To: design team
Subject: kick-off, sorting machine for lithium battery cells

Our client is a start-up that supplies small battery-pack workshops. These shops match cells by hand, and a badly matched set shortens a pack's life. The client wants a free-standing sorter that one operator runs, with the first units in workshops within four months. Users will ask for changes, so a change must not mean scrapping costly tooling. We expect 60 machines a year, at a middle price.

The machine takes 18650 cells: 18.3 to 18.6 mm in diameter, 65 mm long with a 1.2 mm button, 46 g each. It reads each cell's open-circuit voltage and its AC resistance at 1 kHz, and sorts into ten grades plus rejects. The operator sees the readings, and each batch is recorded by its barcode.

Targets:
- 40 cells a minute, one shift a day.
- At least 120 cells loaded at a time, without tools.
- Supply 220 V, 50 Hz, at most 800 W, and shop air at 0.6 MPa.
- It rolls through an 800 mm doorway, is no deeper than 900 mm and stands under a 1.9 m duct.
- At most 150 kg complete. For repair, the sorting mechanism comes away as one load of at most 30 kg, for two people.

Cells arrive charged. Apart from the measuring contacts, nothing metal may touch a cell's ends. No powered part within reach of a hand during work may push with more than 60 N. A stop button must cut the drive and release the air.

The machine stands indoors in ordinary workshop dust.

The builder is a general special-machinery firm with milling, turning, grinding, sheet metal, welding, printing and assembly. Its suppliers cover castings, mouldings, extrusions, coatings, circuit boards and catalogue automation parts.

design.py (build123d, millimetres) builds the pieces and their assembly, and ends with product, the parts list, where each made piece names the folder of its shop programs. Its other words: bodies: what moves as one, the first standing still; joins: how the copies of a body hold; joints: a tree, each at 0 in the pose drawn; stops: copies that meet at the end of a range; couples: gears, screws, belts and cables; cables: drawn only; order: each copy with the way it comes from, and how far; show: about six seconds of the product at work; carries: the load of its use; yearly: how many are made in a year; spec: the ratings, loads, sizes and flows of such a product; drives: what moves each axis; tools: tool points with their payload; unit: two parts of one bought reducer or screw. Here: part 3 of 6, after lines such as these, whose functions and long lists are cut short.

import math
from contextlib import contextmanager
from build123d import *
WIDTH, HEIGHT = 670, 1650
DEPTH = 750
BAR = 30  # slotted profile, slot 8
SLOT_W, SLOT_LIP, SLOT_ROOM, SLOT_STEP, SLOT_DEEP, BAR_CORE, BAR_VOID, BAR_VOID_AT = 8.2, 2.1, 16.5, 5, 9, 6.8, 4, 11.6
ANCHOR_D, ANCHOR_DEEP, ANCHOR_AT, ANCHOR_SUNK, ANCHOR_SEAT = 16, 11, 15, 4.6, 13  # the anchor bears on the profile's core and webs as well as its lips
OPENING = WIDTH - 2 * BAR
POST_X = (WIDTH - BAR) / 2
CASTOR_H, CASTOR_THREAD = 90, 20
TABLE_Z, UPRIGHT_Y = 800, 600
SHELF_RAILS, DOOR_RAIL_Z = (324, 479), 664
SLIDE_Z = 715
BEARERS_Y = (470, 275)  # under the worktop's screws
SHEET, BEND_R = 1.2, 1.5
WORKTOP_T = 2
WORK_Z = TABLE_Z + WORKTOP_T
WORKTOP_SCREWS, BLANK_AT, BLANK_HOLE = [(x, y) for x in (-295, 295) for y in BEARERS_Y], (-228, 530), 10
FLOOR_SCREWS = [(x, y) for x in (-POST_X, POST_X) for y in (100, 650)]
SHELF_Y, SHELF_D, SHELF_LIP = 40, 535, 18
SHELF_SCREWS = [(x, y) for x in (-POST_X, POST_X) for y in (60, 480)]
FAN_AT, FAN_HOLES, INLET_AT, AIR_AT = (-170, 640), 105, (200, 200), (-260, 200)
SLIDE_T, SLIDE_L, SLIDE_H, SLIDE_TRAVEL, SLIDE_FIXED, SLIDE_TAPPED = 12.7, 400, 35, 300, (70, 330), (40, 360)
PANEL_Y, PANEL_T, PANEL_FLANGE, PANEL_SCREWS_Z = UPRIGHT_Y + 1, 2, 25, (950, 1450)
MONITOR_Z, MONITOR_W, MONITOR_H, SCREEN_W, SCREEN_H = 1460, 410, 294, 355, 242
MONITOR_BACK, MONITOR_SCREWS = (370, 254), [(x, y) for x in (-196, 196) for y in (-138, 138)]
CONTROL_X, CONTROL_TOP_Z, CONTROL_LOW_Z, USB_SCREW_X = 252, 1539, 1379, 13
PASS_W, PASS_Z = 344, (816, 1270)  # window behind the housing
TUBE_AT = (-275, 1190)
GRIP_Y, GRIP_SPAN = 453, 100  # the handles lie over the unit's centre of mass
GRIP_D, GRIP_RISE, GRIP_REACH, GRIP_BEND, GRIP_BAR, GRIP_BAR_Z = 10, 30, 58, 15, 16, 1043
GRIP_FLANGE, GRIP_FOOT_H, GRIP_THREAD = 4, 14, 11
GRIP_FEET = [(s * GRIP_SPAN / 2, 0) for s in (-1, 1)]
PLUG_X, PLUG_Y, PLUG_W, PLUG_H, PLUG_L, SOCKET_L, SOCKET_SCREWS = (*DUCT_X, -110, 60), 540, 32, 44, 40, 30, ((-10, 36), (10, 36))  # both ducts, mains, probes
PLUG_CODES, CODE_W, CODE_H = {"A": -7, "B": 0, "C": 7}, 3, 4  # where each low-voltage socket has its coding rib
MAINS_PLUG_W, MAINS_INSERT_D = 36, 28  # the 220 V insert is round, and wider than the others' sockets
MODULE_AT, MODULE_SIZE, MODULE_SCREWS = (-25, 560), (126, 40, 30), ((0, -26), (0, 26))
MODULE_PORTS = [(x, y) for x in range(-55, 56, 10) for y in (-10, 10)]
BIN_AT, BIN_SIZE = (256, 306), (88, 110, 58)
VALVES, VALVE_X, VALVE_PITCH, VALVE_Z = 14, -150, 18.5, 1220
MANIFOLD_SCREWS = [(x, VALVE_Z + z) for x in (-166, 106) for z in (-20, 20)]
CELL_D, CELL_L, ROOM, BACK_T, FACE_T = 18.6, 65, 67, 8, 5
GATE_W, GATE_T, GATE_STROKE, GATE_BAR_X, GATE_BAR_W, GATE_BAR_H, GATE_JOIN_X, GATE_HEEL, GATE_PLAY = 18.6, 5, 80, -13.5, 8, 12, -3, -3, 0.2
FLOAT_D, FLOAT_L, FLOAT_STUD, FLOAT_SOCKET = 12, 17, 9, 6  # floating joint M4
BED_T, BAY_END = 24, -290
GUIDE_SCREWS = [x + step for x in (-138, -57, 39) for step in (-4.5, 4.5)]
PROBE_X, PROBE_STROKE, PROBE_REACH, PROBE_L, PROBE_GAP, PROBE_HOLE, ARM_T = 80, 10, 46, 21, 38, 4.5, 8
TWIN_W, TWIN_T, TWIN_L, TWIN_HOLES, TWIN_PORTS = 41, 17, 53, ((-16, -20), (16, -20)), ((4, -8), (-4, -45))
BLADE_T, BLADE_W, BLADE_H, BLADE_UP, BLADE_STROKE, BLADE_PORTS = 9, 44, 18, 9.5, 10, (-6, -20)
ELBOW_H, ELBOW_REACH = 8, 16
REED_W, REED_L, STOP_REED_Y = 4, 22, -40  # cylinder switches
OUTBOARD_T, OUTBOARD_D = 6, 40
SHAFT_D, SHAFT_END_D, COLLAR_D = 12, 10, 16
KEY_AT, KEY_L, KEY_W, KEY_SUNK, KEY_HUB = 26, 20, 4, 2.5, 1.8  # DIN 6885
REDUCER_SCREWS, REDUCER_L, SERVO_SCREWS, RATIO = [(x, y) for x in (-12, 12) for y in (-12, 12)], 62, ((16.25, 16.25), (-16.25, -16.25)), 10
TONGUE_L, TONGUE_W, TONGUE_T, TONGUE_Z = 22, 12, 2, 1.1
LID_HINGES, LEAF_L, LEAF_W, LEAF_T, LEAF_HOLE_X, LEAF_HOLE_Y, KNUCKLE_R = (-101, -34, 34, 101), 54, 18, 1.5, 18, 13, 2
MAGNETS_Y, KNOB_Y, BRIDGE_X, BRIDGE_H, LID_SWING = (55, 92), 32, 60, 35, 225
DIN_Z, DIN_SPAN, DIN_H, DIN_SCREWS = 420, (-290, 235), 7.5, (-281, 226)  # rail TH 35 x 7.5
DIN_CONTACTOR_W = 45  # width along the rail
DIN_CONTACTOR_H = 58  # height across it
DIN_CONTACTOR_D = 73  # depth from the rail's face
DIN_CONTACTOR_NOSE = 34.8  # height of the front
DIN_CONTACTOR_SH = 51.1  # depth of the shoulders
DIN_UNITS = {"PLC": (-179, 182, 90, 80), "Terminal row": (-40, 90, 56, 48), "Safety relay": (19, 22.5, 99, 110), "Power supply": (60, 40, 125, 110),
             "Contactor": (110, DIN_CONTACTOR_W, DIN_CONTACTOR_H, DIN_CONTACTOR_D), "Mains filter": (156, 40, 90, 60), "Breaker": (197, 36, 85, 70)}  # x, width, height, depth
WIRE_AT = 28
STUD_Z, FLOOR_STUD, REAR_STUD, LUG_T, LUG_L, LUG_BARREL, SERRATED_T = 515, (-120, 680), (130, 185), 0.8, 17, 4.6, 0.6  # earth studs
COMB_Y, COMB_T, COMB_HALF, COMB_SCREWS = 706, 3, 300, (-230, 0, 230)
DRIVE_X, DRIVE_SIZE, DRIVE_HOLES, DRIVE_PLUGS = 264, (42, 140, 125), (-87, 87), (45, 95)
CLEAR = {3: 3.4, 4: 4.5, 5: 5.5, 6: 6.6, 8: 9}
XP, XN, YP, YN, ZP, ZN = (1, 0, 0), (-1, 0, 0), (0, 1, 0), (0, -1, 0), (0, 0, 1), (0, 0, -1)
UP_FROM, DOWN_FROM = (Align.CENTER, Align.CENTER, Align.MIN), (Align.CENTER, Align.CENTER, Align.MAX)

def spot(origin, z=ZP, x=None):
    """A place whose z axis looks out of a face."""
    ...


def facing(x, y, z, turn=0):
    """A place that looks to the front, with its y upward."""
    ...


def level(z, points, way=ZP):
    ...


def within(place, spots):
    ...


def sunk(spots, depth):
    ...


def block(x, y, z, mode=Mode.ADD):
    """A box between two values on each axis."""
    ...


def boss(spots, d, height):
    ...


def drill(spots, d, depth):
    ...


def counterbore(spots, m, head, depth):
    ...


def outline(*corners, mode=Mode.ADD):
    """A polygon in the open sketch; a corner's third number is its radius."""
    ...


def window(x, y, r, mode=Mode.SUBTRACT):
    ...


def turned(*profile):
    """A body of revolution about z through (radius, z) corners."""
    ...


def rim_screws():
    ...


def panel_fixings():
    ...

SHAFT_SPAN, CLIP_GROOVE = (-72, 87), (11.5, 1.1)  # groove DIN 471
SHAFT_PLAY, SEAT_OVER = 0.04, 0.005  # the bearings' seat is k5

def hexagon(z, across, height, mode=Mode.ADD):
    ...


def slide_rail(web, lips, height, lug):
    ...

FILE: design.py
def make_slide_channel():
    with BuildPart() as rail:
        add(slide_rail((0, SHEET), (0, 10), SLIDE_H, ((2, 8), (0, 8))))
        for s in (-1, 1):
            block((2, SLIDE_L), (s * SLIDE_H / 2, s * (SLIDE_H / 2 - 3.5)), (9, 10))
        block((SLIDE_L, SLIDE_L + 2), (-12, 12), (0, SLIDE_T - 0.5))
        drill(level(SHEET, [(x, 0) for x in SLIDE_FIXED]), CLEAR[4], SHEET)
    return rail.part


def make_slide_runner():
    with BuildPart() as rail:
        add(slide_rail((SLIDE_T - 2, SLIDE_T), (3, SLIDE_T), SLIDE_H - 7.2, ((SLIDE_TRAVEL + 8, SLIDE_TRAVEL + 14), (4, SLIDE_T))))
        for s in (-1, 1):
            block((2, SLIDE_L), (s * (SLIDE_H / 2 - 4), s * (SLIDE_H / 2 - 1.6)), (3, 8.9))  # ball cages
        drill(level(SLIDE_T, [(x, 0) for x in SLIDE_FIXED]), 9, 2)
        drill(level(SLIDE_T, [(x, 0) for x in SLIDE_TAPPED]), 4, 2)
    return rail.part


def make_carrying_handle():
    half, side = GRIP_SPAN / 2, [(0, GRIP_FOOT_H), (0, GRIP_RISE), (GRIP_REACH, GRIP_RISE)]
    with BuildPart() as handle:
        with BuildLine():
            FilletPolyline(*[(-half, y, z) for y, z in side], *[(half, y, z) for y, z in reversed(side)], radius=GRIP_BEND)
        with BuildSketch(Plane.XY.offset(GRIP_FOOT_H)):
            with Locations((-half, 0)):
                Circle(GRIP_D / 2)
        sweep()
        boss(level(0, GRIP_FEET), GRIP_BAR, GRIP_FLANGE)
        with Locations(*level(GRIP_FLANGE, GRIP_FEET)):
            Cone(GRIP_BAR / 2, GRIP_D / 2 + 0.5, GRIP_FOOT_H - GRIP_FLANGE, align=UP_FROM)
        drill(level(0, GRIP_FEET, ZN), 6, GRIP_THREAD)
    return handle.part


def make_bridge_handle():
    half = [(BRIDGE_X - 10, 0), (BRIDGE_X + 11, 0), (BRIDGE_X + 11, 12, 4), (BRIDGE_X - 8, BRIDGE_H, 5)]
    with BuildPart() as handle:
        with BuildSketch():
            outline(*half, *[(-x, *rest) for x, *rest in reversed(half)])
            window((10 - BRIDGE_X, BRIDGE_X - 10), (-10, BRIDGE_H - 6), 3)
        extrude(amount=10, both=True)
        drill([spot((s * BRIDGE_X, 0, 0), YN) for s in (-1, 1)], 5, 12)
    return handle.part


def lid_leaf(knuckles, pin):
    """The pin lies on x; the leaf runs along -y, its back KNUCKLE_R under the pin."""
    with BuildPart() as leaf:
        block((-LEAF_L / 2, LEAF_L / 2), (-LEAF_W, -KNUCKLE_R - 0.2), (-KNUCKLE_R, LEAF_T - KNUCKLE_R))
        for low, high in knuckles:
            boss([spot((low, 0, 0), XP)], 2 * KNUCKLE_R, high - low)
            block((low, high), (-KNUCKLE_R - 1, 0), (-KNUCKLE_R, LEAF_T - KNUCKLE_R))
        (boss if pin else drill)([spot((LEAF_L / 2 * (-1 if pin else 1), 0, 0), XP)], 1.9 if pin else 2, LEAF_L)
        drill(level(LEAF_T - KNUCKLE_R, [(s * LEAF_HOLE_X, -LEAF_HOLE_Y) for s in (-1, 1)]), CLEAR[3], LEAF_T)
    return leaf.part


def make_top_leaf():
    return lid_leaf(((-27, -13.1), (13.1, 27)), True)


def make_lid_leaf():
    return lid_leaf(((-13, 13),), False)


def make_catch_pivot():
    with BuildPart() as pivot:
        turned((0, -3.5), (1.5, -3.5), (1.5, 0), (9, 0), (9, TONGUE_Z - 0.1), (3, TONGUE_Z - 0.1), (3, 12), (0, 12))
    return pivot.part


def make_lid_knob():
    """Its tongue hangs down into the cassette's lip; a quarter turn frees the lid."""
    with BuildPart() as knob:
        turned((0, 12.1), (3.05, 12.1), (3.05, TONGUE_Z), (7, TONGUE_Z), (5.5, 7), (13, 11, 2), (13, 19, 4), (0, 19))
        with BuildSketch(Plane.XY.offset(TONGUE_Z)):
            outline((-TONGUE_W / 2, -3.2), (-TONGUE_W / 2, -TONGUE_L, 4), (TONGUE_W / 2, -TONGUE_L, 4), (TONGUE_W / 2, -3.2))
        extrude(amount=TONGUE_T)
    return knob.part


def make_cell_pick():  # its head enters a lane and draws two cells at a time; the magnets lie under the plastic
    with BuildPart() as pick:
        with BuildSketch():
            half = [(0, CELL_D - 1, 2), (25, CELL_D - 1, 5), (45, 9, 10), (190, 9, 6)]
            outline(*half, *[(x, -y, r) for x, y, r in reversed(half)])
        extrude(amount=16)
    return pick.part


def make_parts_bin():
    w, d, h = BIN_SIZE
    with BuildPart() as box:
        with BuildSketch():
            window((-w / 2, w / 2), (0, d), 3, Mode.ADD)
        extrude(amount=h)
        with BuildSketch(Plane.XY.offset(h - 5)):
            window((-w / 2 - 2, w / 2 + 2), (-2, d + 2), 4, Mode.ADD)
        extrude(amount=5)
        block((2 - w / 2, w / 2 - 2), (2, d - 2), (2, h), Mode.SUBTRACT)
        block((-w / 2 + 8, w / 2 - 8), (-1, 0), (16, 40))  # label holder
    return box.part

# Air
def make_twin_body():
    with BuildPart() as body:
        with BuildSketch():
            RectangleRounded(TWIN_W, TWIN_T, 1.5)
        extrude(amount=-TWIN_L)
        drill(level(0, [(-8, 0), (8, 0)]), 6.1, TWIN_L - 6)
        block((-REED_W / 2, REED_W / 2), (-TWIN_T / 2, REED_W - TWIN_T / 2), (-TWIN_L, 0), Mode.SUBTRACT)  # for the switch
        counterbore([spot((x, -TWIN_T / 2, z), YN) for x, z in TWIN_HOLES], 3, 3.5, TWIN_T)
        drill([spot((TWIN_W / 2, y, z), XP) for y, z in TWIN_PORTS], 5, 4)
    return body.part


def make_twin_slide():
    with BuildPart() as slide:
        block((-TWIN_W / 2, TWIN_W / 2), (-8, 8), (1, PROBE_GAP - PROBE_L - ARM_T))
        boss(level(7 - TWIN_L, [(-8, 0), (8, 0)]), 6, TWIN_L - 5)
        drill(level(PROBE_GAP - PROBE_L - ARM_T, [(-15, 0), (15, 0)]), 3, 7)
    return slide.part


def make_probe():
    """It screws in from behind."""
    with BuildPart() as probe:  # its two plungers stand 2 mm further out when free
        turned((0, -ARM_T - 6), (1.5, -ARM_T - 6), (1.5, -ARM_T), (2, -ARM_T), (2, 0), (1.55, 0), (1.55, PROBE_L), (1, PROBE_L), (1, PROBE_L - 2), (0.5, PROBE_L - 2), (0.5, PROBE_L), (0, PROBE_L))
        hexagon(-ARM_T - 2.5, 6, 2.5)
    return probe.part


def make_stop_cylinder():
    with BuildPart() as body:
        with BuildSketch():
            RectangleRounded(14, 24, 1.5)
        extrude(amount=-28)
        drill([Pos()], 5.1, 24)
        drill(level(0, [(0, -8.5), (0, 8.5)]), 3, 7)
        drill([spot((7, 0, z), XP) for z in BLADE_PORTS], 5, 4)
    return body.part


def make_stop_rod():
    """Drawn out."""
    tip = BED_T + BLADE_UP - BLADE_H
    with BuildPart() as rod:
        boss([Pos(0, 0, BLADE_STROKE - 24)], 5, tip + 24 - BLADE_STROKE)
        drill([spot((0, 0, tip))], 3, 8)
    return rod.part


def make_reed_switch():
    with BuildPart() as switch:
        Box(REED_W, REED_W, REED_L)
    return switch.part


def make_gate_switch():
    """On a band round the cylinder's tube."""
    r = CYLINDER_TUBE / 2
    with BuildPart() as switch:
        turned((r, -3), (r + 0.8, -3), (r + 0.8, 3), (r, 3))
        block((-REED_W / 2, REED_W / 2), (-r - REED_W, -r - 0.2), (-REED_L / 2, REED_L / 2))
    return switch.part


def make_floating_joint():  # its stud floats 0.5 and tilts 5 degrees in the case; drawn as one
    with BuildPart() as coupler:
        turned((0, FLOAT_STUD), (1.6, FLOAT_STUD), (2, FLOAT_STUD - 0.4), (2, -3), (FLOAT_D / 2, -3), (FLOAT_D / 2, 5 - FLOAT_L), (0, 5 - FLOAT_L))
        hexagon(-2, 7, 2)
        hexagon(-FLOAT_L, 7, 5)
        drill([spot((0, 0, -FLOAT_L), ZN)], 4, FLOAT_SOCKET)
    return coupler.part


def make_throttle():
    with BuildPart() as elbow:
        turned((0, -3.5), (2.5, -3.5), (2.5, 0), (4, 0), (4, 12.5), (2.5, 12.5), (2.5, 15), (3.5, 15), (3.5, 18), (0, 18))
        boss([spot((0, 0, ELBOW_H), XP)], 7.6, ELBOW_REACH)
        drill([spot((ELBOW_REACH, 0, ELBOW_H), XP)], 4, 9)
    return elbow.part


MANIFOLD_T, VALVE_T, VALVE_PORT, PRESSURE_X, PRESSURE_H = 20, 27, 10, 35, 30


def make_manifold():
    (left, _), (right, _) = MANIFOLD_SCREWS[0], MANIFOLD_SCREWS[-1]
    with BuildPart() as manifold:
        block((left - 7, right + 7), (-30, 30), (-MANIFOLD_T, 0))
        block((right + 7, right + 27), (-25, 25), (-MANIFOLD_T - 14, 0))  # 25-pole plug
        boss([spot((VALVE_X, -30, -MANIFOLD_T / 2), YN)], 15, 12)  # supply, push-in 8
        drill([spot((VALVE_X, -42, -MANIFOLD_T / 2), YN)], 8, 12)
        drill(level(0, [(x, z - VALVE_Z) for x, z in MANIFOLD_SCREWS]), CLEAR[4], MANIFOLD_T)
    return manifold.part


def valve_body():
    block((-9, 9), (-30, 30), (-VALVE_T, 0))
    block((-8, 8), (30, 66), (3 - VALVE_T, -1))  # pilot and coil


def make_dump_valve():
    with BuildPart() as valve:
        valve_body()
        boss([spot((0, 0, -VALVE_T), ZN)], 13, 22)  # silencer
    return valve.part


def make_valve():
    with BuildPart() as valve:
        valve_body()
        ports = level(-VALVE_T, [(0, -VALVE_PORT), (0, VALVE_PORT)], ZN)
        boss(ports, 12, 12)
        drill(sunk(ports, -12), 4, 10)
    return valve.part


def make_valve_regulator():
    with BuildPart() as body:
        block((-8.5, 8.5), (-52, -30), (2 - VALVE_T, -2))
        boss([spot((0, -52, -VALVE_T / 2), YN)], 10, 8)  # setting screw
    return body.part


def make_pressure_switch():
    with BuildPart() as switch:
        block((-15, 15), (-PRESSURE_H, 0), (-MANIFOLD_T, -1))
    return switch.part


def make_regulator():
    with BuildPart() as body:
        with BuildSketch():
            RectangleRounded(40, 40, 5)
        extrude(amount=24, both=True)
        turned((0, 24), (15, 24), (15, 33), (13.5, 33), (13.5, 54), (12, 56), (0, 56))
        boss([spot((0, s * 20, 0), (0, s, 0)) for s in (-1, 1)], 15, 16)  # G1/4 push-in fittings
        drill([spot((0, s * 36, 0), (0, s, 0)) for s in (-1, 1)], 8, 12)
        boss([spot((-20, 0, 0), XN)], 12, 10)
        boss([spot((-30, 0, 0), XN)], 38, 26)  # gauge
        drill([spot((-56, 0, 0), XN)], 33, 2)
    return body.part


def make_regulator_bowl():
    with BuildPart() as bowl:
        turned((11, -24), (13, -24), (13, -72, 9), (3.5, -72), (3.5, -80), (2, -89), (0, -89), (0, -70), (11, -70, 7))
    return bowl.part


def make_air_inlet():
    with BuildPart() as fitting:
        turned((0, -20), (8, -20), (8, 0), (7, 0), (7, 14), (0, 14))
        hexagon(0, 19, 5)
        drill([spot((0, 0, 14))], 8, 34)
    return fitting.part


# Feed drive
def make_coupling():
    with BuildPart() as coupling:
        turned((5, 0), (12.5, 0), (12.5, 10), (11, 10), (11, 18), (12.5, 18), (12.5, 28), (5, 28), (5, 14), ((SHAFT_END_D - SHAFT_PLAY) / 2, 14), ((SHAFT_END_D - SHAFT_PLAY) / 2, 13), (5, 13))
        drill([spot((12.5, 8, z), XP) for z in (5, 23)], 4.5, 9)  # clamp screws
    return coupling.part


def make_reducer_case():
    with BuildPart() as case:
        turned((0, 2), (13, 2), (13, 0), (21, 0), (21, 20 - REDUCER_L), (0, 20 - REDUCER_L))
        with BuildSketch(Plane.XY.offset(-REDUCER_L)):
            RectangleRounded(42, 42, 3)
        extrude(amount=20)
        drill([spot((0, 0, 2))], 10.1, 12)
        drill([spot((0, 0, -10))], 18.1, REDUCER_L - 10)
        drill([spot((0, 0, -REDUCER_L), ZN)], 30, 3)
        drill(level(0, REDUCER_SCREWS) + level(-REDUCER_L, SERVO_SCREWS, ZN), 4, 9)
    return case.part


def make_reducer_output():
    with BuildPart() as output:
        turned((0, 26), (4.5, 26), (5, 25.5), (5, -10.1), (9, -10.1), (9, -30), (0, -30))
    return output.part


def make_reducer_input():
    with BuildPart() as hub:
        turned((0, -30.1), (9, -30.1), (9, 4 - REDUCER_L), (4, 4 - REDUCER_L), (4, 26 - REDUCER_L), (0, 26 - REDUCER_L))
    return hub.part


def make_servo_case():
    with BuildPart() as case:
        with BuildSketch():
            RectangleRounded(40, 40, 2)
        extrude(amount=-5)
        with BuildSketch():
            outline((20, -6), (20, 6), (6, 20), (-6, 20), (-20, 6), (-20, -6), (-6, -20), (6, -20))
        extrude(amount=-95)
        boss([Pos()], 30, 2.5)
        for z in (-45, -84):
            block((-8, 8), (-30, -20), (z - 7, z + 7))  # power and encoder plugs
        drill([spot((0, 0, 2.5))], 8.1, 12)
        drill([spot((0, 0, -9.5))], 19, 56)
        drill(level(0, SERVO_SCREWS), CLEAR[4], 5)
    return case.part


def make_servo_rotor():
    with BuildPart() as rotor:
        turned((0, 25), (4, 25), (4, -9.6), (9, -9.6), (9, -65.4), (0, -65.4))
    return rotor.part


def make_proximity_switch(d, length, nut_at):
    """Its face lies on z = 0."""
    with BuildPart() as switch:
        boss([Pos()], d, length)
        hexagon(nut_at, 1.5 * d, 0.4 * d)
    return switch.part


# Electrics
def make_monitor():
    with BuildPart() as case:
        block((-MONITOR_W / 2, MONITOR_W / 2), (-MONITOR_H / 2, MONITOR_H / 2), (0, 9))
        chamfer(case.edges().group_by(Axis.Z)[-1], 1.5)
        block((-MONITOR_BACK[0] / 2, MONITOR_BACK[0] / 2), (-MONITOR_BACK[1] / 2, MONITOR_BACK[1] / 2), (-45, 0))
        block((13 - MONITOR_W / 2, MONITOR_W / 2 - 13), (11 - MONITOR_H / 2, MONITOR_H / 2 - 11), (7, 9), Mode.SUBTRACT)
        block((-SCREEN_W / 2, SCREEN_W / 2), (-SCREEN_H / 2, SCREEN_H / 2), (2, 9), Mode.SUBTRACT)
        drill(level(0, MONITOR_SCREWS, ZN), 4, 6)
    return case.part


def make_screen():
    with BuildPart() as screen:
        block((-SCREEN_W / 2, SCREEN_W / 2), (-SCREEN_H / 2, SCREEN_H / 2), (2, 4))
    return screen.part


def make_usb_socket():
    with BuildPart() as socket:
        with BuildSketch():
            SlotOverall(36, 20)
        extrude(amount=2)
        boss([Pos(0, 0, -22)], 15.6, 22)
        block((-7.5, 7.5), (-4, 4), (2, 26))  # the scanner's plug
        drill(level(2, [(s * USB_SCREW_X, 0) for s in (-1, 1)]), 3.2, 2)
    return socket.part


SCANNER_HEAD = ((29, 10, 22, 14), (36, 4, 29, 34), (50, 0, 34, 48), (80, 0, 35, 58), (123, 0, 33, 66))  # x, low, high, width
SCANNER_GRIP = ((6, 42, 92, 34), (-14, 38, 82, 32), (-40, 20, 58, 31), (-62, 8, 41, 29), (-78, 9, 38, 25), (-94, 24, 45, 16), (-107, 39, 49, 9))  # z, from, to, width


def make_scanner():
    with BuildPart() as scanner:
        for x, low, high, width in SCANNER_HEAD:
            with BuildSketch(Plane.YZ.offset(x)):
                with Locations((0, (low + high) / 2)):
                    RectangleRounded(width, high - low, 0.3 * (high - low) if x < 50 else 5)
        loft()
        block((20, 130), (-40, 40), (-5, 0.5), Mode.SUBTRACT)
        for z, a, b, width in SCANNER_GRIP:
            with BuildSketch(Plane.XY.offset(z)):
                with Locations(((a + b) / 2, 0)):
                    Ellipse((b - a) / 2, width / 2)
        loft()
        block((121, 123), (-26, 26), (7, 26), Mode.SUBTRACT)  # window
    return scanner.part


def make_din_rail():
    half = [(12.5, 1 - DIN_H), (12.5, 0), (17.5, 0), (17.5, -1), (13.5, -1), (13.5, -DIN_H)]
    with BuildPart() as rail:
        with BuildSketch(Plane.YZ.offset(-DIN_SPAN[1])):
            outline(*half, *[(-y, z) for y, z in reversed(half)])
        extrude(amount=DIN_SPAN[1] - DIN_SPAN[0])
        drill(level(1 - DIN_H, [(-x, 0) for x in DIN_SCREWS]), 4.5, 1)
    return rail.part


def poles(width):
    count = max(int(width / 9), 2)
    return [(i + 0.5) * width / count - width / 2 for i in range(count)]


def make_din_unit(name):
    _, w, h, d = DIN_UNITS[name]
    with BuildPart() as case:
        block((-w / 2, w / 2), (-h / 2, h / 2), (-3, 0.75 * d))
        block((-w / 2, w / 2), (15 - h / 2, h / 2 - 15), (0, d))
        block((-w / 2, w / 2), (-17.5, 17.5), (-1, 0), Mode.SUBTRACT)
        block((-w / 2, w / 2), (-16.8, 16.8), (-3, 0), Mode.SUBTRACT)  # its catches
        drill(level(0.75 * d, [(x, s * (h / 2 - 7)) for x in poles(w) for s in (-1, 1)]), 5, 4)  # terminal screws
        drill([spot((x, s * h / 2, WIRE_AT), (0, s, 0)) for x in poles(w) for s in (-1, 1)], 4, 5)
    return case.part


def make_din_contactor_case():
    UP = (Align.CENTER, Align.CENTER, Align.MIN)
    return Box(DIN_CONTACTOR_W, DIN_CONTACTOR_H, DIN_CONTACTOR_SH + 5.5, align=UP) + Box(DIN_CONTACTOR_W, DIN_CONTACTOR_NOSE, DIN_CONTACTOR_D + 5.5, align=UP) - Box(DIN_CONTACTOR_W + 2, 32, 5.5, align=UP) - Pos(0, 0, 4.3) * Box(DIN_CONTACTOR_W + 2, 35.2, 1.2, align=UP) - [Pos(0, y * DIN_CONTACTOR_H / 2, 0.55 * DIN_CONTACTOR_SH + 5.5) * Box(0.5 * min(DIN_CONTACTOR_W, 18), 16, 8) for y in (-1, 1)]


def socket_housing(width):
    block((-width / 2, width / 2), (0, SOCKET_L), (0, PLUG_H))
    block((-width / 2, width / 2), (0, SOCKET_L + 12), (0, 3))
    drill(level(3, SOCKET_SCREWS), CLEAR[4], 3)


def plug_hood(width):
    with BuildSketch(Plane.XZ) as section:
        window((-width / 2, width / 2), (1, PLUG_H), 3, Mode.ADD)
    extrude(section.sketch, amount=PLUG_L)


def make_unit_socket(code):
    x = PLUG_CODES[code]
    with BuildPart() as socket:
        socket_housing(PLUG_W)
        block((4 - PLUG_W / 2, PLUG_W / 2 - 4), (0, 10), (5, PLUG_H - 4), Mode.SUBTRACT)
        block((x - CODE_W / 2, x + CODE_W / 2), (0, 10), (PLUG_H - 4 - CODE_H, PLUG_H - 4))
    return socket.part


def make_unit_plug(code):
    x, half = PLUG_CODES[code], CODE_W / 2 + 0.2
    with BuildPart() as plug:
        plug_hood(PLUG_W)
        block((4 - PLUG_W / 2, PLUG_W / 2 - 4), (0, 9), (5, PLUG_H - 4))
        block((x - half, x + half), (0, 9), (PLUG_H - 4.2 - CODE_H, PLUG_H), Mode.SUBTRACT)
    return plug.part


def make_mains_socket():
    top = (PLUG_H + MAINS_INSERT_D) / 2
    with BuildPart() as socket:
        socket_housing(MAINS_PLUG_W)
        drill([spot((0, 0, PLUG_H / 2), YN)], MAINS_INSERT_D, 10)
        block((-CODE_W / 2, CODE_W / 2), (0, 10), (top - CODE_H, PLUG_H))
    return socket.part


def make_mains_plug():
    top, half = (PLUG_H + MAINS_INSERT_D) / 2, CODE_W / 2 + 0.2
    with BuildPart() as plug:
        plug_hood(MAINS_PLUG_W)
        boss([spot((0, 0, PLUG_H / 2), YP)], MAINS_INSERT_D, 9)
        block((-half, half), (0, 9), (top - CODE_H - 0.2, PLUG_H), Mode.SUBTRACT)
    return plug.part


def make_input_module():
    w, d, h = MODULE_SIZE
    with BuildPart() as module:
        block((-w / 2, w / 2), (-d / 2, d / 2), (0, h))
        block((-8, 8), (-d / 2 - 12, d / 2 + 12), (0, 3))
        drill(level(h, MODULE_PORTS), 6, 3)
        drill(level(3, MODULE_SCREWS), CLEAR[4], 3)
    return module.part


def make_servo_drive():
    w, h, d = DRIVE_SIZE
    with BuildPart() as drive:
        block((-w / 2, w / 2), (-h / 2, h / 2), (0, d))
        block((-w / 2, w / 2), (DRIVE_HOLES[0] - 6, DRIVE_HOLES[1] + 6), (0, 3))
        for z in DRIVE_PLUGS:
            block((-8, 8), (-h / 2 - 10, h / 2 + 10), (z - 15, z + 15))  # a plug at each end
        drill(level(3, [(0, y) for y in DRIVE_HOLES]), 4.5, 3)
    return drive.part


def make_instrument(size):
    """A case on four feet, with its front toward -y."""
    w, d, h = size
    with BuildPart() as case:
        block((-w / 2, w / 2), (-d / 2, d / 2), (6, h + 6))
        fillet(case.edges().filter_by(Axis.Y), 4)
        block((12 - w / 2, 10), (-d / 2, 2 - d / 2), (0.45 * h, h - 4), Mode.SUBTRACT)
        boss([spot((x, -d / 2, 0.3 * h), YN) for x in range(25, int(w / 2) - 10, 22)], 12, 3)
        boss(level(0, [(s * (w / 2 - 20), t * (d / 2 - 20)) for s in (-1, 1) for t in (-1, 1)]), 24, 6)
    return case.part


def make_keyboard():
    with BuildPart() as board:
        with BuildSketch():
            RectangleRounded(360, 130, 6)
        extrude(amount=12)
        with GridLocations(0, 20, 1, 6):
            block((-172, 172), (-8.5, 8.5), (12, 18))
    return board.part


# Catalogue units; those for a panel seat on z = 0, and their nuts are drawn for a panel of 2
CYLINDER_D, CYLINDER_TUBE, CYLINDER_CAP, CYLINDER_BACK, CYLINDER_NOSE, CYLINDER_TIP = 15, 11.3, 11, -122, 12, 28  # ISO 6432, 10 x 80
GATE_PORTS = (-CYLINDER_CAP / 2, CYLINDER_BACK + CYLINDER_CAP / 2)
GATE_SWITCHES = (-24, -98)  # open, shut
ROD_NUT_T = 2.2
FAN_S, FAN_T, FAN_BORE, FAN_HUB, FAN_BLADES = 120, 25, 115.6, 42, 7


def make_gate_cylinder():
    cap, tube, nose, pivot = CYLINDER_D / 2, CYLINDER_TUBE / 2, CYLINDER_NOSE / 2, CYLINDER_BACK - 6
    with BuildPart() as body:
        turned((2.1, CYLINDER_NOSE), (nose - 0.8, CYLINDER_NOSE), (nose, CYLINDER_NOSE - 0.8), (nose, 0), (cap, 0), (cap, -CYLINDER_CAP), (tube, -CYLINDER_CAP),
               (tube, CYLINDER_BACK + CYLINDER_CAP), (cap, CYLINDER_BACK + CYLINDER_CAP), (cap, CYLINDER_BACK), (0, CYLINDER_BACK),
               (0, CYLINDER_BACK + CYLINDER_CAP), (5, CYLINDER_BACK + CYLINDER_CAP), (5, -CYLINDER_CAP), (2.1, -CYLINDER_CAP))
        with BuildSketch(Plane.YZ):
            outline((-6, CYLINDER_BACK), (-6, pivot - 6, 5.9), (6, pivot - 6, 5.9), (6, CYLINDER_BACK))
            with Locations((0, pivot)):
                Circle(2, mode=Mode.SUBTRACT)
        extrude(amount=4, both=True)
        drill([spot((0, cap, z), YP) for z in GATE_PORTS], 5, 5)
    return body.part


def make_gate_rod():
    low, high = CYLINDER_BACK + CYLINDER_CAP, -CYLINDER_CAP - GATE_STROKE
    with BuildPart() as rod:
        turned((0, low), (4.9, low), (4.9, high), (2, high), (2, CYLINDER_TIP - 0.4), (1.6, CYLINDER_TIP), (0, CYLINDER_TIP))
    return rod.part


def make_ring_nut(height):
    with BuildPart() as nut:
        with BuildSketch(Plane.XY.offset(-2)):
            Circle(14.3)
            with PolarLocations(14.6, 12):
                Circle(1.2, mode=Mode.SUBTRACT)
            Circle(11, mode=Mode.SUBTRACT)
        extrude(amount=-height)
    return nut.part


def make_stop_contacts():
    """A carrier on the barrel's end, and two blocks with a screw terminal at each end."""
    with BuildPart() as contacts:
        with BuildSketch(Plane.XY.offset(-13)):
            RectangleRounded(29.5, 29.5, 2)
        extrude(amount=-6)
        for x in (-5, 5):
            block((x - 4.8, x + 4.8), (-19, 19), (-47, -19))
            drill(level(-47, [(x, -14), (x, 14)], ZN), 6.5, 1.5)
            drill([spot((x, s * 19, -39), (0, s, 0)) for s in (-1, 1)], 4.5, 6)
    return contacts.part


def make_stop_body():
    with BuildPart() as body:
        turned((0, -13), (11, -13), (11, 0), (14.75, 0), (14.75, 11, 1.2), (9.15, 11), (9.15, 5), (0, 5))
    return body.part


def make_stop_head():
    with BuildPart() as head:
        turned((0, 10), (9, 10), (9, 20), (20, 20, 1.5), (20, 39, 9), (0, 39))
        drill([Pos(0, 0, 39)], 16, 10)
    return head.part


def make_stop_lock():
    with BuildPart() as lock:
        turned((0, 29), (8, 29), (8, 39), (7, 40), (6, 40), (6, 39), (5, 39), (5, 40), (0, 40))
        with Locations(Pos(0, 0, 40) * Rot(0, 0, -45)):
            Box(8, 1.6, 16, mode=Mode.SUBTRACT)  # keyway
    return lock.part


def make_run_lamp_body():
    with BuildPart() as body:
        turned((0, -42), (11, -42), (11, 0), (14.5, 0), (14.5, 3), (0, 3))
        for s in (-1, 1):
            block((s, s * 12), (-6.8, 6.8), (-42, -33), Mode.SUBTRACT)
        boss(level(-37, [(-6, 0), (6, 0)]), 6.5, 4)  # terminal screws
    return body.part


def make_run_lamp_lens():
    with BuildPart() as lens:
        turned((0, 3), (13.5, 3), (13.5, 12, 3.6), (0, 12))
    return lens.part


def make_lamp_bezel():
    with BuildPart() as bezel:
        turned((0, -28), (9.5, -28), (9.5, 0), (11, 0), (11, 1.4), (10.2, 2.2), (6.5, 2.2), (6.5, -2), (0, -2))
    return bezel.part


def make_lamp_lens():
    with BuildPart() as lens:
        turned((0, -2), (6.5, -2), (6.5, 4.2, 1.9), (0, 4.2))
    return lens.part


def make_lamp_nut():
    with BuildPart() as nut:
        hexagon(-5, 22, 3)
        drill([Pos()], 19, 5)
    return nut.part


def make_fan_frame():
    with BuildPart() as frame:
        with BuildSketch(Plane.XY, Plane.XY.offset(FAN_T - 4)):
            RectangleRounded(FAN_S, FAN_S, 6)
        extrude(amount=4)
        boss([Pos()], FAN_S - 0.4, FAN_T)
        corners = [(x * FAN_HOLES / 2, y * FAN_HOLES / 2) for x in (-1, 1) for y in (-1, 1)]
        boss(level(0, corners), 9, FAN_T)
        drill([Pos(0, 0, FAN_T)], FAN_BORE, FAN_T)
        boss([Pos()], FAN_HUB, 3.4)
        with PolarLocations(0, 2, angular_range=180):
            block((-FAN_S / 2 + 1, FAN_S / 2 - 1), (-2.2, 2.2), (0, 3.4))  # struts
        drill(level(FAN_T, corners), 4.3, FAN_T)
    return frame.part


def make_fan_rotor():
    with BuildPart() as rotor:
        turned((0, 3.4), (FAN_HUB / 2, 3.4), (FAN_HUB / 2, FAN_T - 0.5, 1.7), (0, FAN_T - 0.5))
        with Locations(*[Rot(0, 0, 360 * k / FAN_BLADES) * Pos(36, 0, 14) * Rot(35, 0, 0) for k in range(FAN_BLADES)]):
            Box(38, 30, 1.3)
    return rotor.part


def make_hammer_nut(m):
    """Drawn turned: its shoulders bear under the slot's lips."""
    with BuildPart() as nut:
        with BuildSketch(Plane.YZ):
            outline((-8, 0), (-8, -2.4), (-6.2, -4.2), (6.2, -4.2), (8, -2.4), (8, 0))
        extrude(amount=3.9, both=True)
        with BuildSketch():
            outline((-3.9, -8, 3.5), (3.9, -8), (3.9, 8, 3.5), (-3.9, 8))
        extrude(amount=-4.2, mode=Mode.INTERSECT)
        with BuildSketch():
            outline((-3.9, -3.9, 3.85), (3.9, -3.9), (3.9, 3.9, 3.85), (-3.9, 3.9))
        extrude(amount=1.6)
        drill([Pos(0, 0, 1.6)], m, 6)
    return nut.part


def make_nose_bush():
    """Slit, so that its barb passes the bore."""
    with BuildPart() as bush:
        turned((5, -OUTBOARD_T - 1.2), (5.8, -OUTBOARD_T - 1.2), (6.4, -OUTBOARD_T), (6, -OUTBOARD_T), (6, 0), (8, 0), (8, 1), (5, 1))
        block((-1.3, 1.3), (0, 10), (-OUTBOARD_T - 2, 2), Mode.SUBTRACT)
    return bush.part


def make_circlip():
    inner = CLIP_GROOVE[0] / 2
    with BuildPart() as ring:
        with BuildSketch():
            with Locations((0, 0.4)):
                Circle(inner + 1.4)
            window((-5, 5), (-8.6, -3.5), 1, Mode.ADD)
            Circle(inner, mode=Mode.SUBTRACT)
            Rectangle(3.3, 12, align=(Align.CENTER, Align.MAX), mode=Mode.SUBTRACT)
            with Locations((-3.3, -6.8), (3.3, -6.8)):
                Circle(0.85, mode=Mode.SUBTRACT)
        extrude(amount=1)
    return ring.part


def make_key():
    with BuildPart() as key:
        with BuildSketch():
            SlotOverall(KEY_L, KEY_W)
        extrude(amount=KEY_W)
    return key.part


PUSH_BEZEL = 29.5  # bezel diameter
PUSH_BEZEL_H = 11  # bezel height
PUSH_THREAD = 22  # barrel thread, major diameter
PUSH_BUTTON = 22.5  # button diameter
PUSH_RAISE = 0  # button's top above the bezel
PUSH_TRAVEL = 4  # button travel
PUSH_PANEL = 2  # panel thickness for which the nut is drawn
PUSH_BLOCKS = [-10]  # x of each contact block's middle
PUSH_BLOCK_L = 40  # contact block length, along y
PUSH_DEPTH = 52  # depth behind the panel's front


def make_push_barrel():
    with BuildPart() as barrel:
        with Locations((0, 0, PUSH_BEZEL_H / 2)):
            Cylinder(PUSH_BEZEL / 2, PUSH_BEZEL_H)
        chamfer(barrel.edges().sort_by(Axis.Z)[-1], 2.2)
        with Locations((0, 0, -9)):
            Cylinder(PUSH_THREAD / 2, 18)
        with Locations((0, 0, 1)):
            Cylinder(PUSH_BUTTON / 2 + 0.15, 20, align=(Align.CENTER, Align.CENTER, Align.MIN), mode=Mode.SUBTRACT)
        with Locations((0, PUSH_THREAD / 2, -0.8)):
            Box(3, 2.4, 1.6)  # key for the notch in the panel
    return barrel.part


def make_push_button():
    with BuildPart() as button:
        with Locations((0, 0, 1.2 + PUSH_TRAVEL)):
            Cylinder(PUSH_BUTTON / 2, PUSH_BEZEL_H + PUSH_RAISE - 1.2 - PUSH_TRAVEL, align=(Align.CENTER, Align.CENTER, Align.MIN))
        fillet(button.edges().sort_by(Axis.Z)[-1], 0.8)
    return button.part


def make_push_nut():
    with BuildPart() as nut:
        with BuildSketch(Plane.XY.offset(-PUSH_PANEL)):
            Circle(14)
            with PolarLocations(14, 12):
                Circle(1, mode=Mode.SUBTRACT)  # grips for the ring spanner
            Circle(PUSH_THREAD / 2 + 0.05, mode=Mode.SUBTRACT)
        extrude(amount=-5)
    return nut.part


def make_push_blocks():
    with BuildPart() as blocks:
        with BuildSketch(Plane.XY.offset(-14)):
            RectangleRounded(30, PUSH_BLOCK_L, 2)  # collar that clips on the barrel
        extrude(amount=-10)
        with Locations((0, 0, -14)):
            Cylinder(PUSH_THREAD / 2 + 0.05, 8, mode=Mode.SUBTRACT)
        with Locations(*[(x, 0, -12 - PUSH_DEPTH / 2) for x in PUSH_BLOCKS]):
            Box(9.6, PUSH_BLOCK_L - 2, PUSH_DEPTH - 24)
        with Locations(*[(x, s * (PUSH_BLOCK_L / 2 - 6), -PUSH_DEPTH) for x in PUSH_BLOCKS for s in (-1, 1)]):
            Cylinder(3.3, 8, mode=Mode.SUBTRACT)  # terminal screws
        with Locations(*[(x, s * (PUSH_BLOCK_L / 2 - 6), -PUSH_DEPTH + 3) for x in PUSH_BLOCKS for s in (-1, 1)]):
            Cylinder(2.8, 2.4)
            Box(6, 0.8, 1.2, align=(Align.CENTER, Align.CENTER, Align.MAX), mode=Mode.SUBTRACT)
    return blocks.part


SELECTOR_REACH = 14  # handle's length from the axis to its pointer end
SELECTOR_BEZEL = 30  # bezel diameter
SELECTOR_RIM = 9  # bezel height above the panel
SELECTOR_FACE = 23  # diameter of the turning part in the bezel
SELECTOR_TALL = 25  # highest point above the panel
SELECTOR_DRAWN = -45
SELECTOR_PANEL = 2  # panel thickness that the nut is drawn for
SELECTOR_BLOCKS = 2  # contact blocks: one in the middle, or two left and right of it
SELECTOR_DEPTH = 45  # depth behind the panel's front, without wires


def make_selector_head():
    with BuildPart() as head:
        with Locations((0, 0, SELECTOR_RIM / 2)):
            Cylinder(SELECTOR_BEZEL / 2, SELECTOR_RIM)
        chamfer(head.edges().group_by(Axis.Z)[-1], 1.5)
        with Locations((0, 0, -8)):
            Cylinder(11, 16)  # M22 barrel through the panel
        with Locations((0, 11.5, -0.4 * SELECTOR_PANEL)):
            Box(3, 2.4, 0.8 * SELECTOR_PANEL)  # lug that sits in the hole's notch
        with Locations((0, 0, SELECTOR_RIM / 2 + 1)):
            Cylinder(SELECTOR_FACE / 2 + 0.15, SELECTOR_RIM - 2, mode=Mode.SUBTRACT)  # pocket for the turning part
        with Locations((0, 0, -9)):
            Cylinder(8, 14, mode=Mode.SUBTRACT)
    return head.part


def make_selector_nut():
    with BuildPart() as nut:
        with Locations((0, 0, -SELECTOR_PANEL - 2.5)):
            Cylinder(14.3, 5)
            Cylinder(11, 5, mode=Mode.SUBTRACT)
            with PolarLocations(14.6, 12):
                Cylinder(1.2, 5, mode=Mode.SUBTRACT)  # grips for the ring spanner
    return nut.part


def make_selector_handle():
    with BuildPart() as handle:
        with Locations((0, 0, SELECTOR_RIM / 2 + 1.25)):
            Cylinder(SELECTOR_FACE / 2, SELECTOR_RIM - 1.5)
        with BuildSketch(Plane.XY.offset(SELECTOR_RIM + 0.3)):
            with Locations((0, (SELECTOR_REACH - 13) / 2)):
                RectangleRounded(8, SELECTOR_REACH + 13, 3.5)
        extrude(amount=SELECTOR_TALL - SELECTOR_RIM - 0.3, taper=3)
        fillet(handle.edges().group_by(Axis.Z)[-1], 0.8)
        with Locations((0, SELECTOR_REACH / 2 + 1, SELECTOR_TALL)):
            Box(1.6, SELECTOR_REACH - 5, 1, mode=Mode.SUBTRACT)  # pointer line
    return handle.part.rotate(Axis.Z, SELECTOR_DRAWN)


def make_selector_contacts():
    deep = SELECTOR_DEPTH - 20
    with BuildPart() as block:
        with Locations((0, 0, -16)):
            Box(30, 34, 8)  # carrier, clamped on the barrel
        with Locations((0, 0, -14)):
            Cylinder(11.05, 4, mode=Mode.SUBTRACT)
        with Locations((0, 0, -20 - deep / 2)):
            with GridLocations(20, 1, SELECTOR_BLOCKS, 1):  # three places, 10 apart; of two blocks the middle stays free
                Box(9.8, 40, deep)
        with Locations((0, 0, -SELECTOR_DEPTH)):
            with GridLocations(20, 30, SELECTOR_BLOCKS, 2):
                Cylinder(3.3, 8, mode=Mode.SUBTRACT)
        with Locations((0, 0, -SELECTOR_DEPTH + 3)):
            with GridLocations(20, 30, SELECTOR_BLOCKS, 2):
                Cylinder(2.9, 2)  # terminal screws
                with Locations((0, 0, -1)):
                    Box(5, 0.8, 1.2, mode=Mode.SUBTRACT)
        with Locations((0, 0, -SELECTOR_DEPTH + 8)):
            with GridLocations(20, 40, SELECTOR_BLOCKS, 2):
                Box(5, 8, 4, mode=Mode.SUBTRACT)  # wire entries
    return block.part


LIT_L = 31  # rim length, in front of the panel
LIT_W = 25  # rim width
LIT_RIM = 2.2  # rim thickness
LIT_CUT_L = 28.5  # cut-out length
LIT_CUT_W = 22  # cut-out width
LIT_PANEL_MIN = 0.8  # thinnest panel
LIT_PANEL_MAX = 3  # thickest panel
LIT_DEPTH = 17  # body depth behind the panel's front, without the tabs
LIT_TILT = 8  # tilt of the rocker to either side
LIT_TAB_W = 6.3  # width of the push-on tabs
LIT_TAB_L = 9  # length of the tabs
LIT_TABS = [[0, -5.5], [0, 5.5], [10, -5.5], [10, 5.5]]  # tabs' places, x and y


def make_lit_housing():
    with BuildPart() as housing:
        with Locations((0, 0, LIT_RIM / 2)):
            Box(LIT_L, LIT_W, LIT_RIM)
        fillet(housing.edges().filter_by(Axis.Z), 1)
        chamfer(housing.faces().sort_by(Axis.Z)[-1].edges(), 0.5)
        with Locations((0, 0, -LIT_DEPTH / 2)):
            Box(LIT_CUT_L - 0.3, LIT_CUT_W - 0.3, LIT_DEPTH)
        with BuildSketch(Plane.XZ):  # snap wedges at both ends; their slopes take every panel thickness
            end = LIT_CUT_L / 2
            Polygon((end - 0.2, -LIT_PANEL_MIN), (end + 0.1, -LIT_PANEL_MIN), (end + 0.6, -LIT_PANEL_MAX), (end - 0.2, -LIT_DEPTH * 0.65), align=None)
            mirror(about=Plane.YZ)
        extrude(amount=LIT_CUT_W * 0.22, both=True)
        with Locations((0, 0, -2.5 - LIT_L / 10)):  # well for the rocker
            Box(LIT_CUT_L - 2.3, LIT_CUT_W - 1.7, LIT_L, align=(Align.CENTER, Align.CENTER, Align.MIN), mode=Mode.SUBTRACT)
        with Locations(Location((0, 0, LIT_RIM / 2), (90, 0, 0))):
            Cylinder(0.65, LIT_CUT_W - 0.8, mode=Mode.SUBTRACT)  # the rocker's pivots snap in here
        with Locations(*[(x, y, -LIT_DEPTH - LIT_TAB_L / 2) for x, y in LIT_TABS]):
            Box(0.8, LIT_TAB_W, LIT_TAB_L)
        with Locations(*[Location((x, y, -LIT_DEPTH - LIT_TAB_L * 0.6), (0, 90, 0)) for x, y in LIT_TABS]):
            Cylinder(LIT_TAB_W / 7, 2, mode=Mode.SUBTRACT)
    return housing.part


def make_lit_rocker():
    r, slope = LIT_CUT_L / 2 - 1.3, math.tan(math.radians(LIT_TILT))
    top = LIT_RIM / 2 + 0.3  # height of the V's bottom above the pivot
    with BuildPart() as level:
        with BuildSketch(Plane.XZ):
            Circle(r)
            Polygon((0, top), (r, top + r * slope), (r, -2), (-r, -2), (-r, top + r * slope), align=None, mode=Mode.INTERSECT)
        extrude(amount=LIT_CUT_W / 2 - 1, both=True)
        with Locations(Location((0, 0, 0), (90, 0, 0))):
            Cylinder(0.6, LIT_CUT_W - 0.9)
        with BuildSketch(Plane(Location((0.55 * r, 0, top + 0.55 * r * slope), (0, -LIT_TILT, 0)))):
            Rectangle(r * 0.4, 0.6)  # I: on
        extrude(amount=-0.2, mode=Mode.SUBTRACT)
        with BuildSketch(Plane(Location((-0.55 * r, 0, top + 0.55 * r * slope), (0, LIT_TILT, 0)))):
            Circle(r * 0.2)  # O: off
            Circle(r * 0.2 - 0.5, mode=Mode.SUBTRACT)
        extrude(amount=-0.2, mode=Mode.SUBTRACT)
    with BuildPart() as rocker:
        with Locations(Location((0, 0, LIT_RIM / 2), (0, -LIT_TILT, 0))):
            add(level.part)
    return rocker.part


IEC_W = 50  # overall width
IEC_H = 51.5  # overall height
IEC_CORE = 31  # width of the flange without its screw lugs
IEC_T = 3  # flange thickness
IEC_CUT_W = 27.5  # cut-out width
IEC_CUT_H = 47.5  # cut-out height
IEC_CUT_R = 2  # largest corner radius of the cut-out
IEC_SCREWS = [-20, 20]  # screws from the middle, along x; none if it snaps in
IEC_SCREW = 3.4  # screw hole, countersunk for M3
IEC_CLIPS = []  # sides with a snap, -1 and 1; none if it is screwed
IEC_PANEL = 5  # panel thickness (snap-in: exact, screwed: the most)
IEC_INLET_Y = -13.5  # middle of the inlet from the middle of the cut-out
IEC_FUSE_Y = [0.3]  # middle of the fuse drawer; none without a fuse
IEC_SWITCH_Y = 14  # middle of the switch
IEC_TILT = 9  # the rocker's tilt to either side
IEC_BEHIND = 24  # depth of the body behind the panel's outside
IEC_TAB = 4.8  # tab width, 0.8 thick
IEC_TAB_L = 8  # tab length


def make_iec_inlet():
    floor = IEC_T - 16.5  # the pins stand on it
    with BuildPart() as inlet:
        with BuildSketch():
            RectangleRounded(IEC_CORE, IEC_H, 2)
            for x in IEC_SCREWS:
                with Locations((x, 0)):
                    Circle(IEC_W / 2 - abs(x))
            make_hull()
        extrude(amount=IEC_T)
        with BuildSketch():
            RectangleRounded(IEC_CUT_W - 0.4, IEC_CUT_H - 0.4, IEC_CUT_R + 0.3)
        extrude(amount=-IEC_BEHIND)
        with BuildSketch(Plane.XY.offset(IEC_T)):
            with Locations((0, IEC_INLET_Y)):
                Polygon((-12.3, -8.3), (12.3, -8.3), (12.3, 3.3), (7.3, 8.3), (-7.3, 8.3), (-12.3, 3.3), align=None)
        extrude(amount=-16.5, mode=Mode.SUBTRACT)
        with Locations((-7, IEC_INLET_Y - 2, floor - 0.5), (7, IEC_INLET_Y - 2, floor - 0.5), (0, IEC_INLET_Y + 2, floor - 0.5)):
            Box(2, 4, 15.5, align=(Align.CENTER, Align.CENTER, Align.MIN))
        with Locations((-7, IEC_INLET_Y - 2, -IEC_BEHIND), (7, IEC_INLET_Y - 2, -IEC_BEHIND), (0, IEC_INLET_Y + 2, -IEC_BEHIND), *[(x, IEC_SWITCH_Y + y, -IEC_BEHIND) for x in (-4, 4) for y in (-3.5, 3.5)]):
            Box(0.8, IEC_TAB, 2 * IEC_TAB_L)
        with Locations((0, IEC_SWITCH_Y, IEC_T)):
            Box(19.2, 13, 18, mode=Mode.SUBTRACT)  # the rocker's well
        for x in IEC_SCREWS:
            with Locations((x, 0, IEC_T)):
                CounterSinkHole(IEC_SCREW / 2, 3.2)
        for side in IEC_CLIPS:  # snaps that spring out behind the panel
            with BuildSketch(Plane.XZ):
                Polygon((side * (IEC_CUT_W / 2 - 0.5), -IEC_PANEL - 0.1), (side * (IEC_CUT_W / 2 + 1), -IEC_PANEL - 0.1), (side * (IEC_CUT_W / 2 - 0.5), -IEC_PANEL - 7), align=None)
            extrude(amount=4, both=True)
        for y in IEC_FUSE_Y:
            with BuildSketch(Plane.XY.offset(IEC_T)):
                with Locations((0, y)):
                    Rectangle(24, 8)
                    Rectangle(23, 7, mode=Mode.SUBTRACT)
                with Locations((0, y - 3)):
                    Rectangle(7, 2)  # notch to pull the drawer out
            extrude(amount=-1.5, mode=Mode.SUBTRACT)
    return inlet.part


def make_iec_rocker():
    with BuildPart() as rocker:
        with BuildSketch(Plane.XZ):
            Polygon((-8.8, 3.2), (0, 1.8), (8.8, 3.2), (8.2, -3), (-8.2, -3), align=None)
        extrude(amount=6.3, both=True)
    return rocker.part.moved(Location((0, IEC_SWITCH_Y, IEC_T - 1), (0, -IEC_TILT, 0)))


PILLAR_M = 3  # both threads, major diameter
PILLAR_PITCH = 0.5  # thread pitch
PILLAR_L = 8  # length of the hexagon, the height that it gives
PILLAR_STUD = 6  # stud length
PILLAR_AF = 5.5  # width across flats
PILLAR_DEPTH = 6  # female thread depth

def make_pillar_standoff():
    up, down = (Align.CENTER, Align.CENTER, Align.MIN), (Align.CENTER, Align.CENTER, Align.MAX)
    with BuildPart() as standoff:
        Cylinder(0.59 * PILLAR_AF, PILLAR_L, align=up)
        chamfer(standoff.edges().filter_by(GeomType.CIRCLE), 0.08 * PILLAR_AF)  # turned ends, which cut the hexagon's corners
        with BuildSketch():
            RegularPolygon(PILLAR_AF / 2, 6, major_radius=False, rotation=30)
        extrude(amount=PILLAR_L, mode=Mode.INTERSECT)
        with Locations((0, 0, PILLAR_L)):
            Cylinder(PILLAR_M / 2, PILLAR_DEPTH, align=down, mode=Mode.SUBTRACT)  # female thread, at its major diameter
        Cylinder(PILLAR_M / 2 - 0.65 * PILLAR_PITCH, 1.5 * PILLAR_PITCH, align=down)  # undercut
        with Locations((0, 0, -1.5 * PILLAR_PITCH)):
            Cylinder(PILLAR_M / 2, PILLAR_STUD - 1.5 * PILLAR_PITCH, align=down)  # stud
        chamfer(standoff.edges().group_by(Axis.Z)[0], 0.6 * PILLAR_PITCH)
    return standoff.part


# Where each copy sits, in the order of assembly
PLACES, BODIES, JOINS, OPEN = {}, {"cabinet": []}, [], [[]]
SCREW_KINDS = {"cap": "Cap screw M", "button": "Button screw M", "flat": "Flat screw M", "tapping": "Tapping screw ", "set": "Set screw M"}


def point(place, at=(0, 0, 0)):
    return [round(v, 3) for v in (place * Pos(at)).position]


def way(place, local=ZP):
    return [round(v, 6) + 0.0 for v in (place * Pos(local)).position - place.position]


def fit(piece, places, body=None):
    known = PLACES.setdefault(piece, [])
    names = [f"{piece}-{len(known) + i + 1}" for i in range(len(places))]
    known += places
    if body:
        BODIES.setdefault(body, []).extend(names)
    return names


def step(names, source, travel, **more):
    OPEN[-1].append({"put": names, **({"from": source, "travel": travel} if OPEN[-1] else {}), **more})
    return names


def put(piece, place, source=ZP, travel=60, body=None):
    return step(fit(piece, [place], body), source, travel)[0]


def put_all(piece, places, travel=30, body=None, side=ZP, then=()):
    """Copies that each come in along their own axis; then gives their further way out of the cabinet."""
    names = fit(piece, places, body)
    for source in dict.fromkeys(tuple(way(p, side)) for p in places):
        alike = [n for n, p in zip(names, places) if tuple(way(p, side)) == source]
        if then:
            OPEN[-1].append({"put": alike, "path": [[travel * v for v in source], *then]})
        else:
            step(alike, source, travel)
    return names


def put_unit(pieces, place, source, travel):
    """The parts of one bought unit: (piece, body) or piece."""
    return step([fit(p, [place])[0] if isinstance(p, str) else fit(p[0], [place], p[1])[0] for p in pieces], source, travel)


def put_cylinder(case, rod, body, place, switch, switches, source, travel):
    """An air cylinder, bought with its switches on it."""
    step(fit(case, [place]) + fit(rod, [place], body) + fit(switch, within(place, switches)), source, travel)


def screws(kind, d, length, places, body=None, then=()):
    return put_all(f"{SCREW_KINDS[kind]}{d}x{length}", places, length + (20 if then else 3), body, then=then)


@contextmanager
def group(name, source, travel, **more):
    OPEN.append([])
    yield
    steps = OPEN.pop()
    OPEN[-1].append({"group": name, "steps": steps})
    OPEN[-1].append({"put": ["@" + name], **(more or {"from": source, "travel": travel})})


def hammer_nuts(faces, m=5):
    """Each face is a spot on a profile, with its x along the slot."""
    for face in faces:
        step(fit(f"Hammer nut M{m}", [face * Pos(0, 0, -SLOT_LIP)]), way(face), 12, turn={"at": point(face), "axis": way(face), "angle": 90})
    return faces


def shims(faces, source, body=None):
    """Slotted shims, slid into the gap at each face; their thickness is chosen to suit it."""
    step(fit("Shim", [spot(point(face), way(face), source) for face in faces], body), source, 30)


def earthing_screws(seats, length=8, m=5):
    """A coated panel's screws: under the first, a serrated washer bites through the coat."""
    put_all("Serrated washer" + f" M{m}" * (m != 5), seats[:1], 15)
    screws("button", m, length, sunk(seats[:1], -SERRATED_T) + seats[1:])


def panel(piece, place, faces, source, travel=40):
    hammer_nuts(faces)
    name = put(piece, place, source, travel)
    earthing_screws(sunk(faces, -SHEET))
    return name


def earth_lugs(seat, *turns, then=()):
    """A serrated washer that bites through the finish, and a lug for each wire. Gives the face on top of them, and where each wire starts and heads."""
    put_all("Serrated washer", [seat], 15, then=then)
    lugs = [seat * Pos(0, 0, SERRATED_T + i * LUG_T) * Rot(0, 0, turn) for i, turn in enumerate(turns)]
    for lug in lugs:
        put_all("Earth lug", [lug], 15, then=then)
    return seat * Pos(0, 0, SERRATED_T + len(lugs) * LUG_T), *[[point(lug, (LUG_L + out, 0, LUG_BARREL / 2 + 0.2)) for out in (-4, 11)] for lug in lugs]


def anchor(end, slide):
    """Anchor, screw and nut go together, and slide along the crossing slot into the rail's bore."""
    axis = end * Pos(BAR / 2 - ANCHOR_SUNK, 0)
    with group(f"anchor {len(PLACES.get('Anchor', [])) + 1}", way(end, XP), slide):
        put("Anchor", end)
        screws("cap", 5, 20, [axis * Pos(0, 0, ANCHOR_SEAT)])
        put("Hammer nut M5", axis * Pos(0, 0, -SLOT_LIP), way(end, ZN), 10)


def rail(piece, start, along, face, length, slides, source, travel):
    """A profile, with an anchor at each end that has a way to slide in."""
    place = spot(start, along, face)
    put(piece, place, source, travel)
    for end, slide in zip((place, place * Pos(0, 0, length) * Rot(180, 0, 0)), slides):
        if slide:
            anchor(end, slide)


def cross_rail(y, z, face, slide):
    rail("Cross rail", (-OPENING / 2, y, z), XP, face, OPENING, (slide, slide), face, slide + 10)


# Frame
SIDES, FRONT_Y, REAR_Y, POST_Y, LOW_Z, TOP_Z, HEAD_Z = (-1, 1), BAR / 2, DEPTH - BAR / 2, UPRIGHT_Y + BAR / 2, CASTOR_H + BAR / 2, TABLE_Z - BAR / 2, HEIGHT - BAR / 2
step(fit("Front post", [spot((s * POST_X, FRONT_Y, CASTOR_H), ZP, YN) for s in SIDES]) + fit("Rear post", [spot((s * POST_X, REAR_Y, CASTOR_H)) for s in SIDES]), ZP, 0)


def side_rails(z, face):
    slides = (40, 40) if face == ZN else (TABLE_Z - z, HEIGHT - z + 20)
    for s in SIDES:
        rail("Side rail", (s * POST_X, BAR, z), YP, face, DEPTH - 2 * BAR, slides, (s, 0, 0), 40)


side_rails(LOW_Z, ZN)
cross_rail(FRONT_Y, LOW_Z, ZN, 40)
cross_rail(REAR_Y, LOW_Z, ZN, 40)
put_all("Castor", [spot((s * POST_X, y, CASTOR_H), ZP, x) for s in SIDES for y, x in ((FRONT_Y, XP), (REAR_Y, XN))], 20, side=ZN)
floor = panel("Floor", spot((0, 0, CASTOR_H + BAR), ZN, XN), [spot((x, y, CASTOR_H + BAR), ZP, YP) for x, y in FLOOR_SCREWS], ZP, HEIGHT)
screws("button", 5, 12, level(CASTOR_H + BAR, [FLOOR_STUD], ZN))
on_lugs, FLOOR_EARTH = earth_lugs(Pos(*FLOOR_STUD, CASTOR_H + BAR + SHEET), -90)
put_all("Nut M5", [on_lugs], 15)
shelves = []
for z in SHELF_RAILS:
    side_rails(z, ZP)
    shelves.append(panel("Shelf", Pos(0, SHELF_Y, z + BAR / 2 + SHEET), [spot((x, SHELF_Y + y, z + BAR / 2), ZP, YP) for x, y in SHELF_SCREWS], ZP, HEIGHT - z))
cross_rail(FRONT_Y, DOOR_RAIL_Z, ZP, 130)
side_rails(SLIDE_Z, ZP)
for s in SIDES:
    rail("Table rail", (s * POST_X, 0, TOP_Z), YP, ZP, DEPTH - BAR, (0, HEIGHT - TOP_Z + 20), ZP, HEIGHT - TOP_Z + 20)
    anchor(spot((s * POST_X, FRONT_Y, TABLE_Z - BAR), ZN, YN), 30)
cross_rail(REAR_Y, TOP_Z, ZP, HEIGHT - TOP_Z + 20)
comb_nuts = hammer_nuts(level(TABLE_Z - BAR, [(x, REAR_Y) for x in COMB_SCREWS], ZN))
put("Cable comb", Pos(0, 0, TABLE_Z - BAR), YP, 60)
screws("button", 5, 10, sunk(comb_nuts, -COMB_T))
for y in (*BEARERS_Y, FRONT_Y):
    cross_rail(y, TOP_Z, YN, y + 20)
for s in SIDES:
    rail("Upright post", (s * POST_X, POST_Y, TABLE_Z), ZP, YN, 0, [POST_Y], ZP, 40)
cross_rail(POST_Y, HEAD_Z, ZP, 40)
cross_rail(REAR_Y, HEAD_Z, ZP, 40)
for s in SIDES:
    rail("Head rail", (s * POST_X, UPRIGHT_Y + BAR, HEAD_Z), YP, ZP, DEPTH - UPRIGHT_Y - 2 * BAR, (40, 40), ZP, 40)


def panel_control(head, nut, rear, place, t):
    """A 22 mm control: its head from the front, its nut and contacts from behind."""
    put_unit(head, place, way(place), 70)
    put(nut, place * Pos(0, 0, 2 - t), way(place, ZN), 45)
    if rear:
        put(rear, place, way(place, ZN), 25)


# Worktop
rim_nuts = hammer_nuts([spot((x, y, TABLE_Z), ZP, XP if y < BAR else YP) for x, y in rim_screws()])
bearer_nuts = hammer_nuts(level(TABLE_Z, WORKTOP_SCREWS), 4)
worktop = put("Worktop", spot((0, 0, TABLE_Z), ZN, XN), YN, 620)

# Front panel, fitted out on the bench
PANEL = facing(0, PANEL_Y, 0)
panel_nuts = hammer_nuts([spot((s * OPENING / 2, POST_Y, z), (-s, 0, 0), ZP) for s in SIDES for z in PANEL_SCREWS_Z])
with group("front panel", YN, 700):
    front_panel = put("Front panel", PANEL)
    JOINS.append([put("Edge trim", Pos(0, PANEL_Y, PASS_Z[0]), ZP, 12), front_panel, "glue"])
    put_unit(["Monitor", "Screen"], PANEL * Pos(0, MONITOR_Z), YN, 60)
    screws("button", 4, 6, within(PANEL * Pos(0, MONITOR_Z), level(-PANEL_T, MONITOR_SCREWS, ZN)))
    panel_control(["Run lamp body", "Run lamp lens"], "Run lamp nut", None, PANEL * Pos(-CONTROL_X, CONTROL_TOP_Z), PANEL_T)
    panel_control(["Button barrel", "Button cap"], "Button nut", "Button contact", PANEL * Pos(-CONTROL_X, CONTROL_LOW_Z), PANEL_T)
    panel_control(["Selector head", "Selector handle"], "Selector nut", "Selector contact", PANEL * Pos(CONTROL_X, CONTROL_LOW_Z), PANEL_T)
    put("USB socket", PANEL * Pos(CONTROL_X, CONTROL_TOP_Z), YN, 30)
    screws("tapping", 2.9, 6.5, within(PANEL, level(2, [(CONTROL_X + s * USB_SCREW_X, CONTROL_TOP_Z) for s in SIDES])))
    put("Panel grommet", PANEL * Pos(*TUBE_AT), YN, 10)
shims(panel_nuts, YP)
earthing_screws(within(PANEL, panel_fixings()), 10)
screws("button", 4, 8, sunk(bearer_nuts, -WORKTOP_T))
put("Blind grommet", Pos(*BLANK_AT, WORK_Z), ZP, 10)
bead = put("Sealant bead", Pos(0, PANEL_Y, WORK_Z), YN, 10)
JOINS += [[bead, worktop, "glue"], [bead, front_panel, "glue"]]
for s in SIDES:
    put("Side rim", Pos(s * POST_X, 0, WORK_Z) * Rot(0, 0, 90), (s, 0, 0), 40)
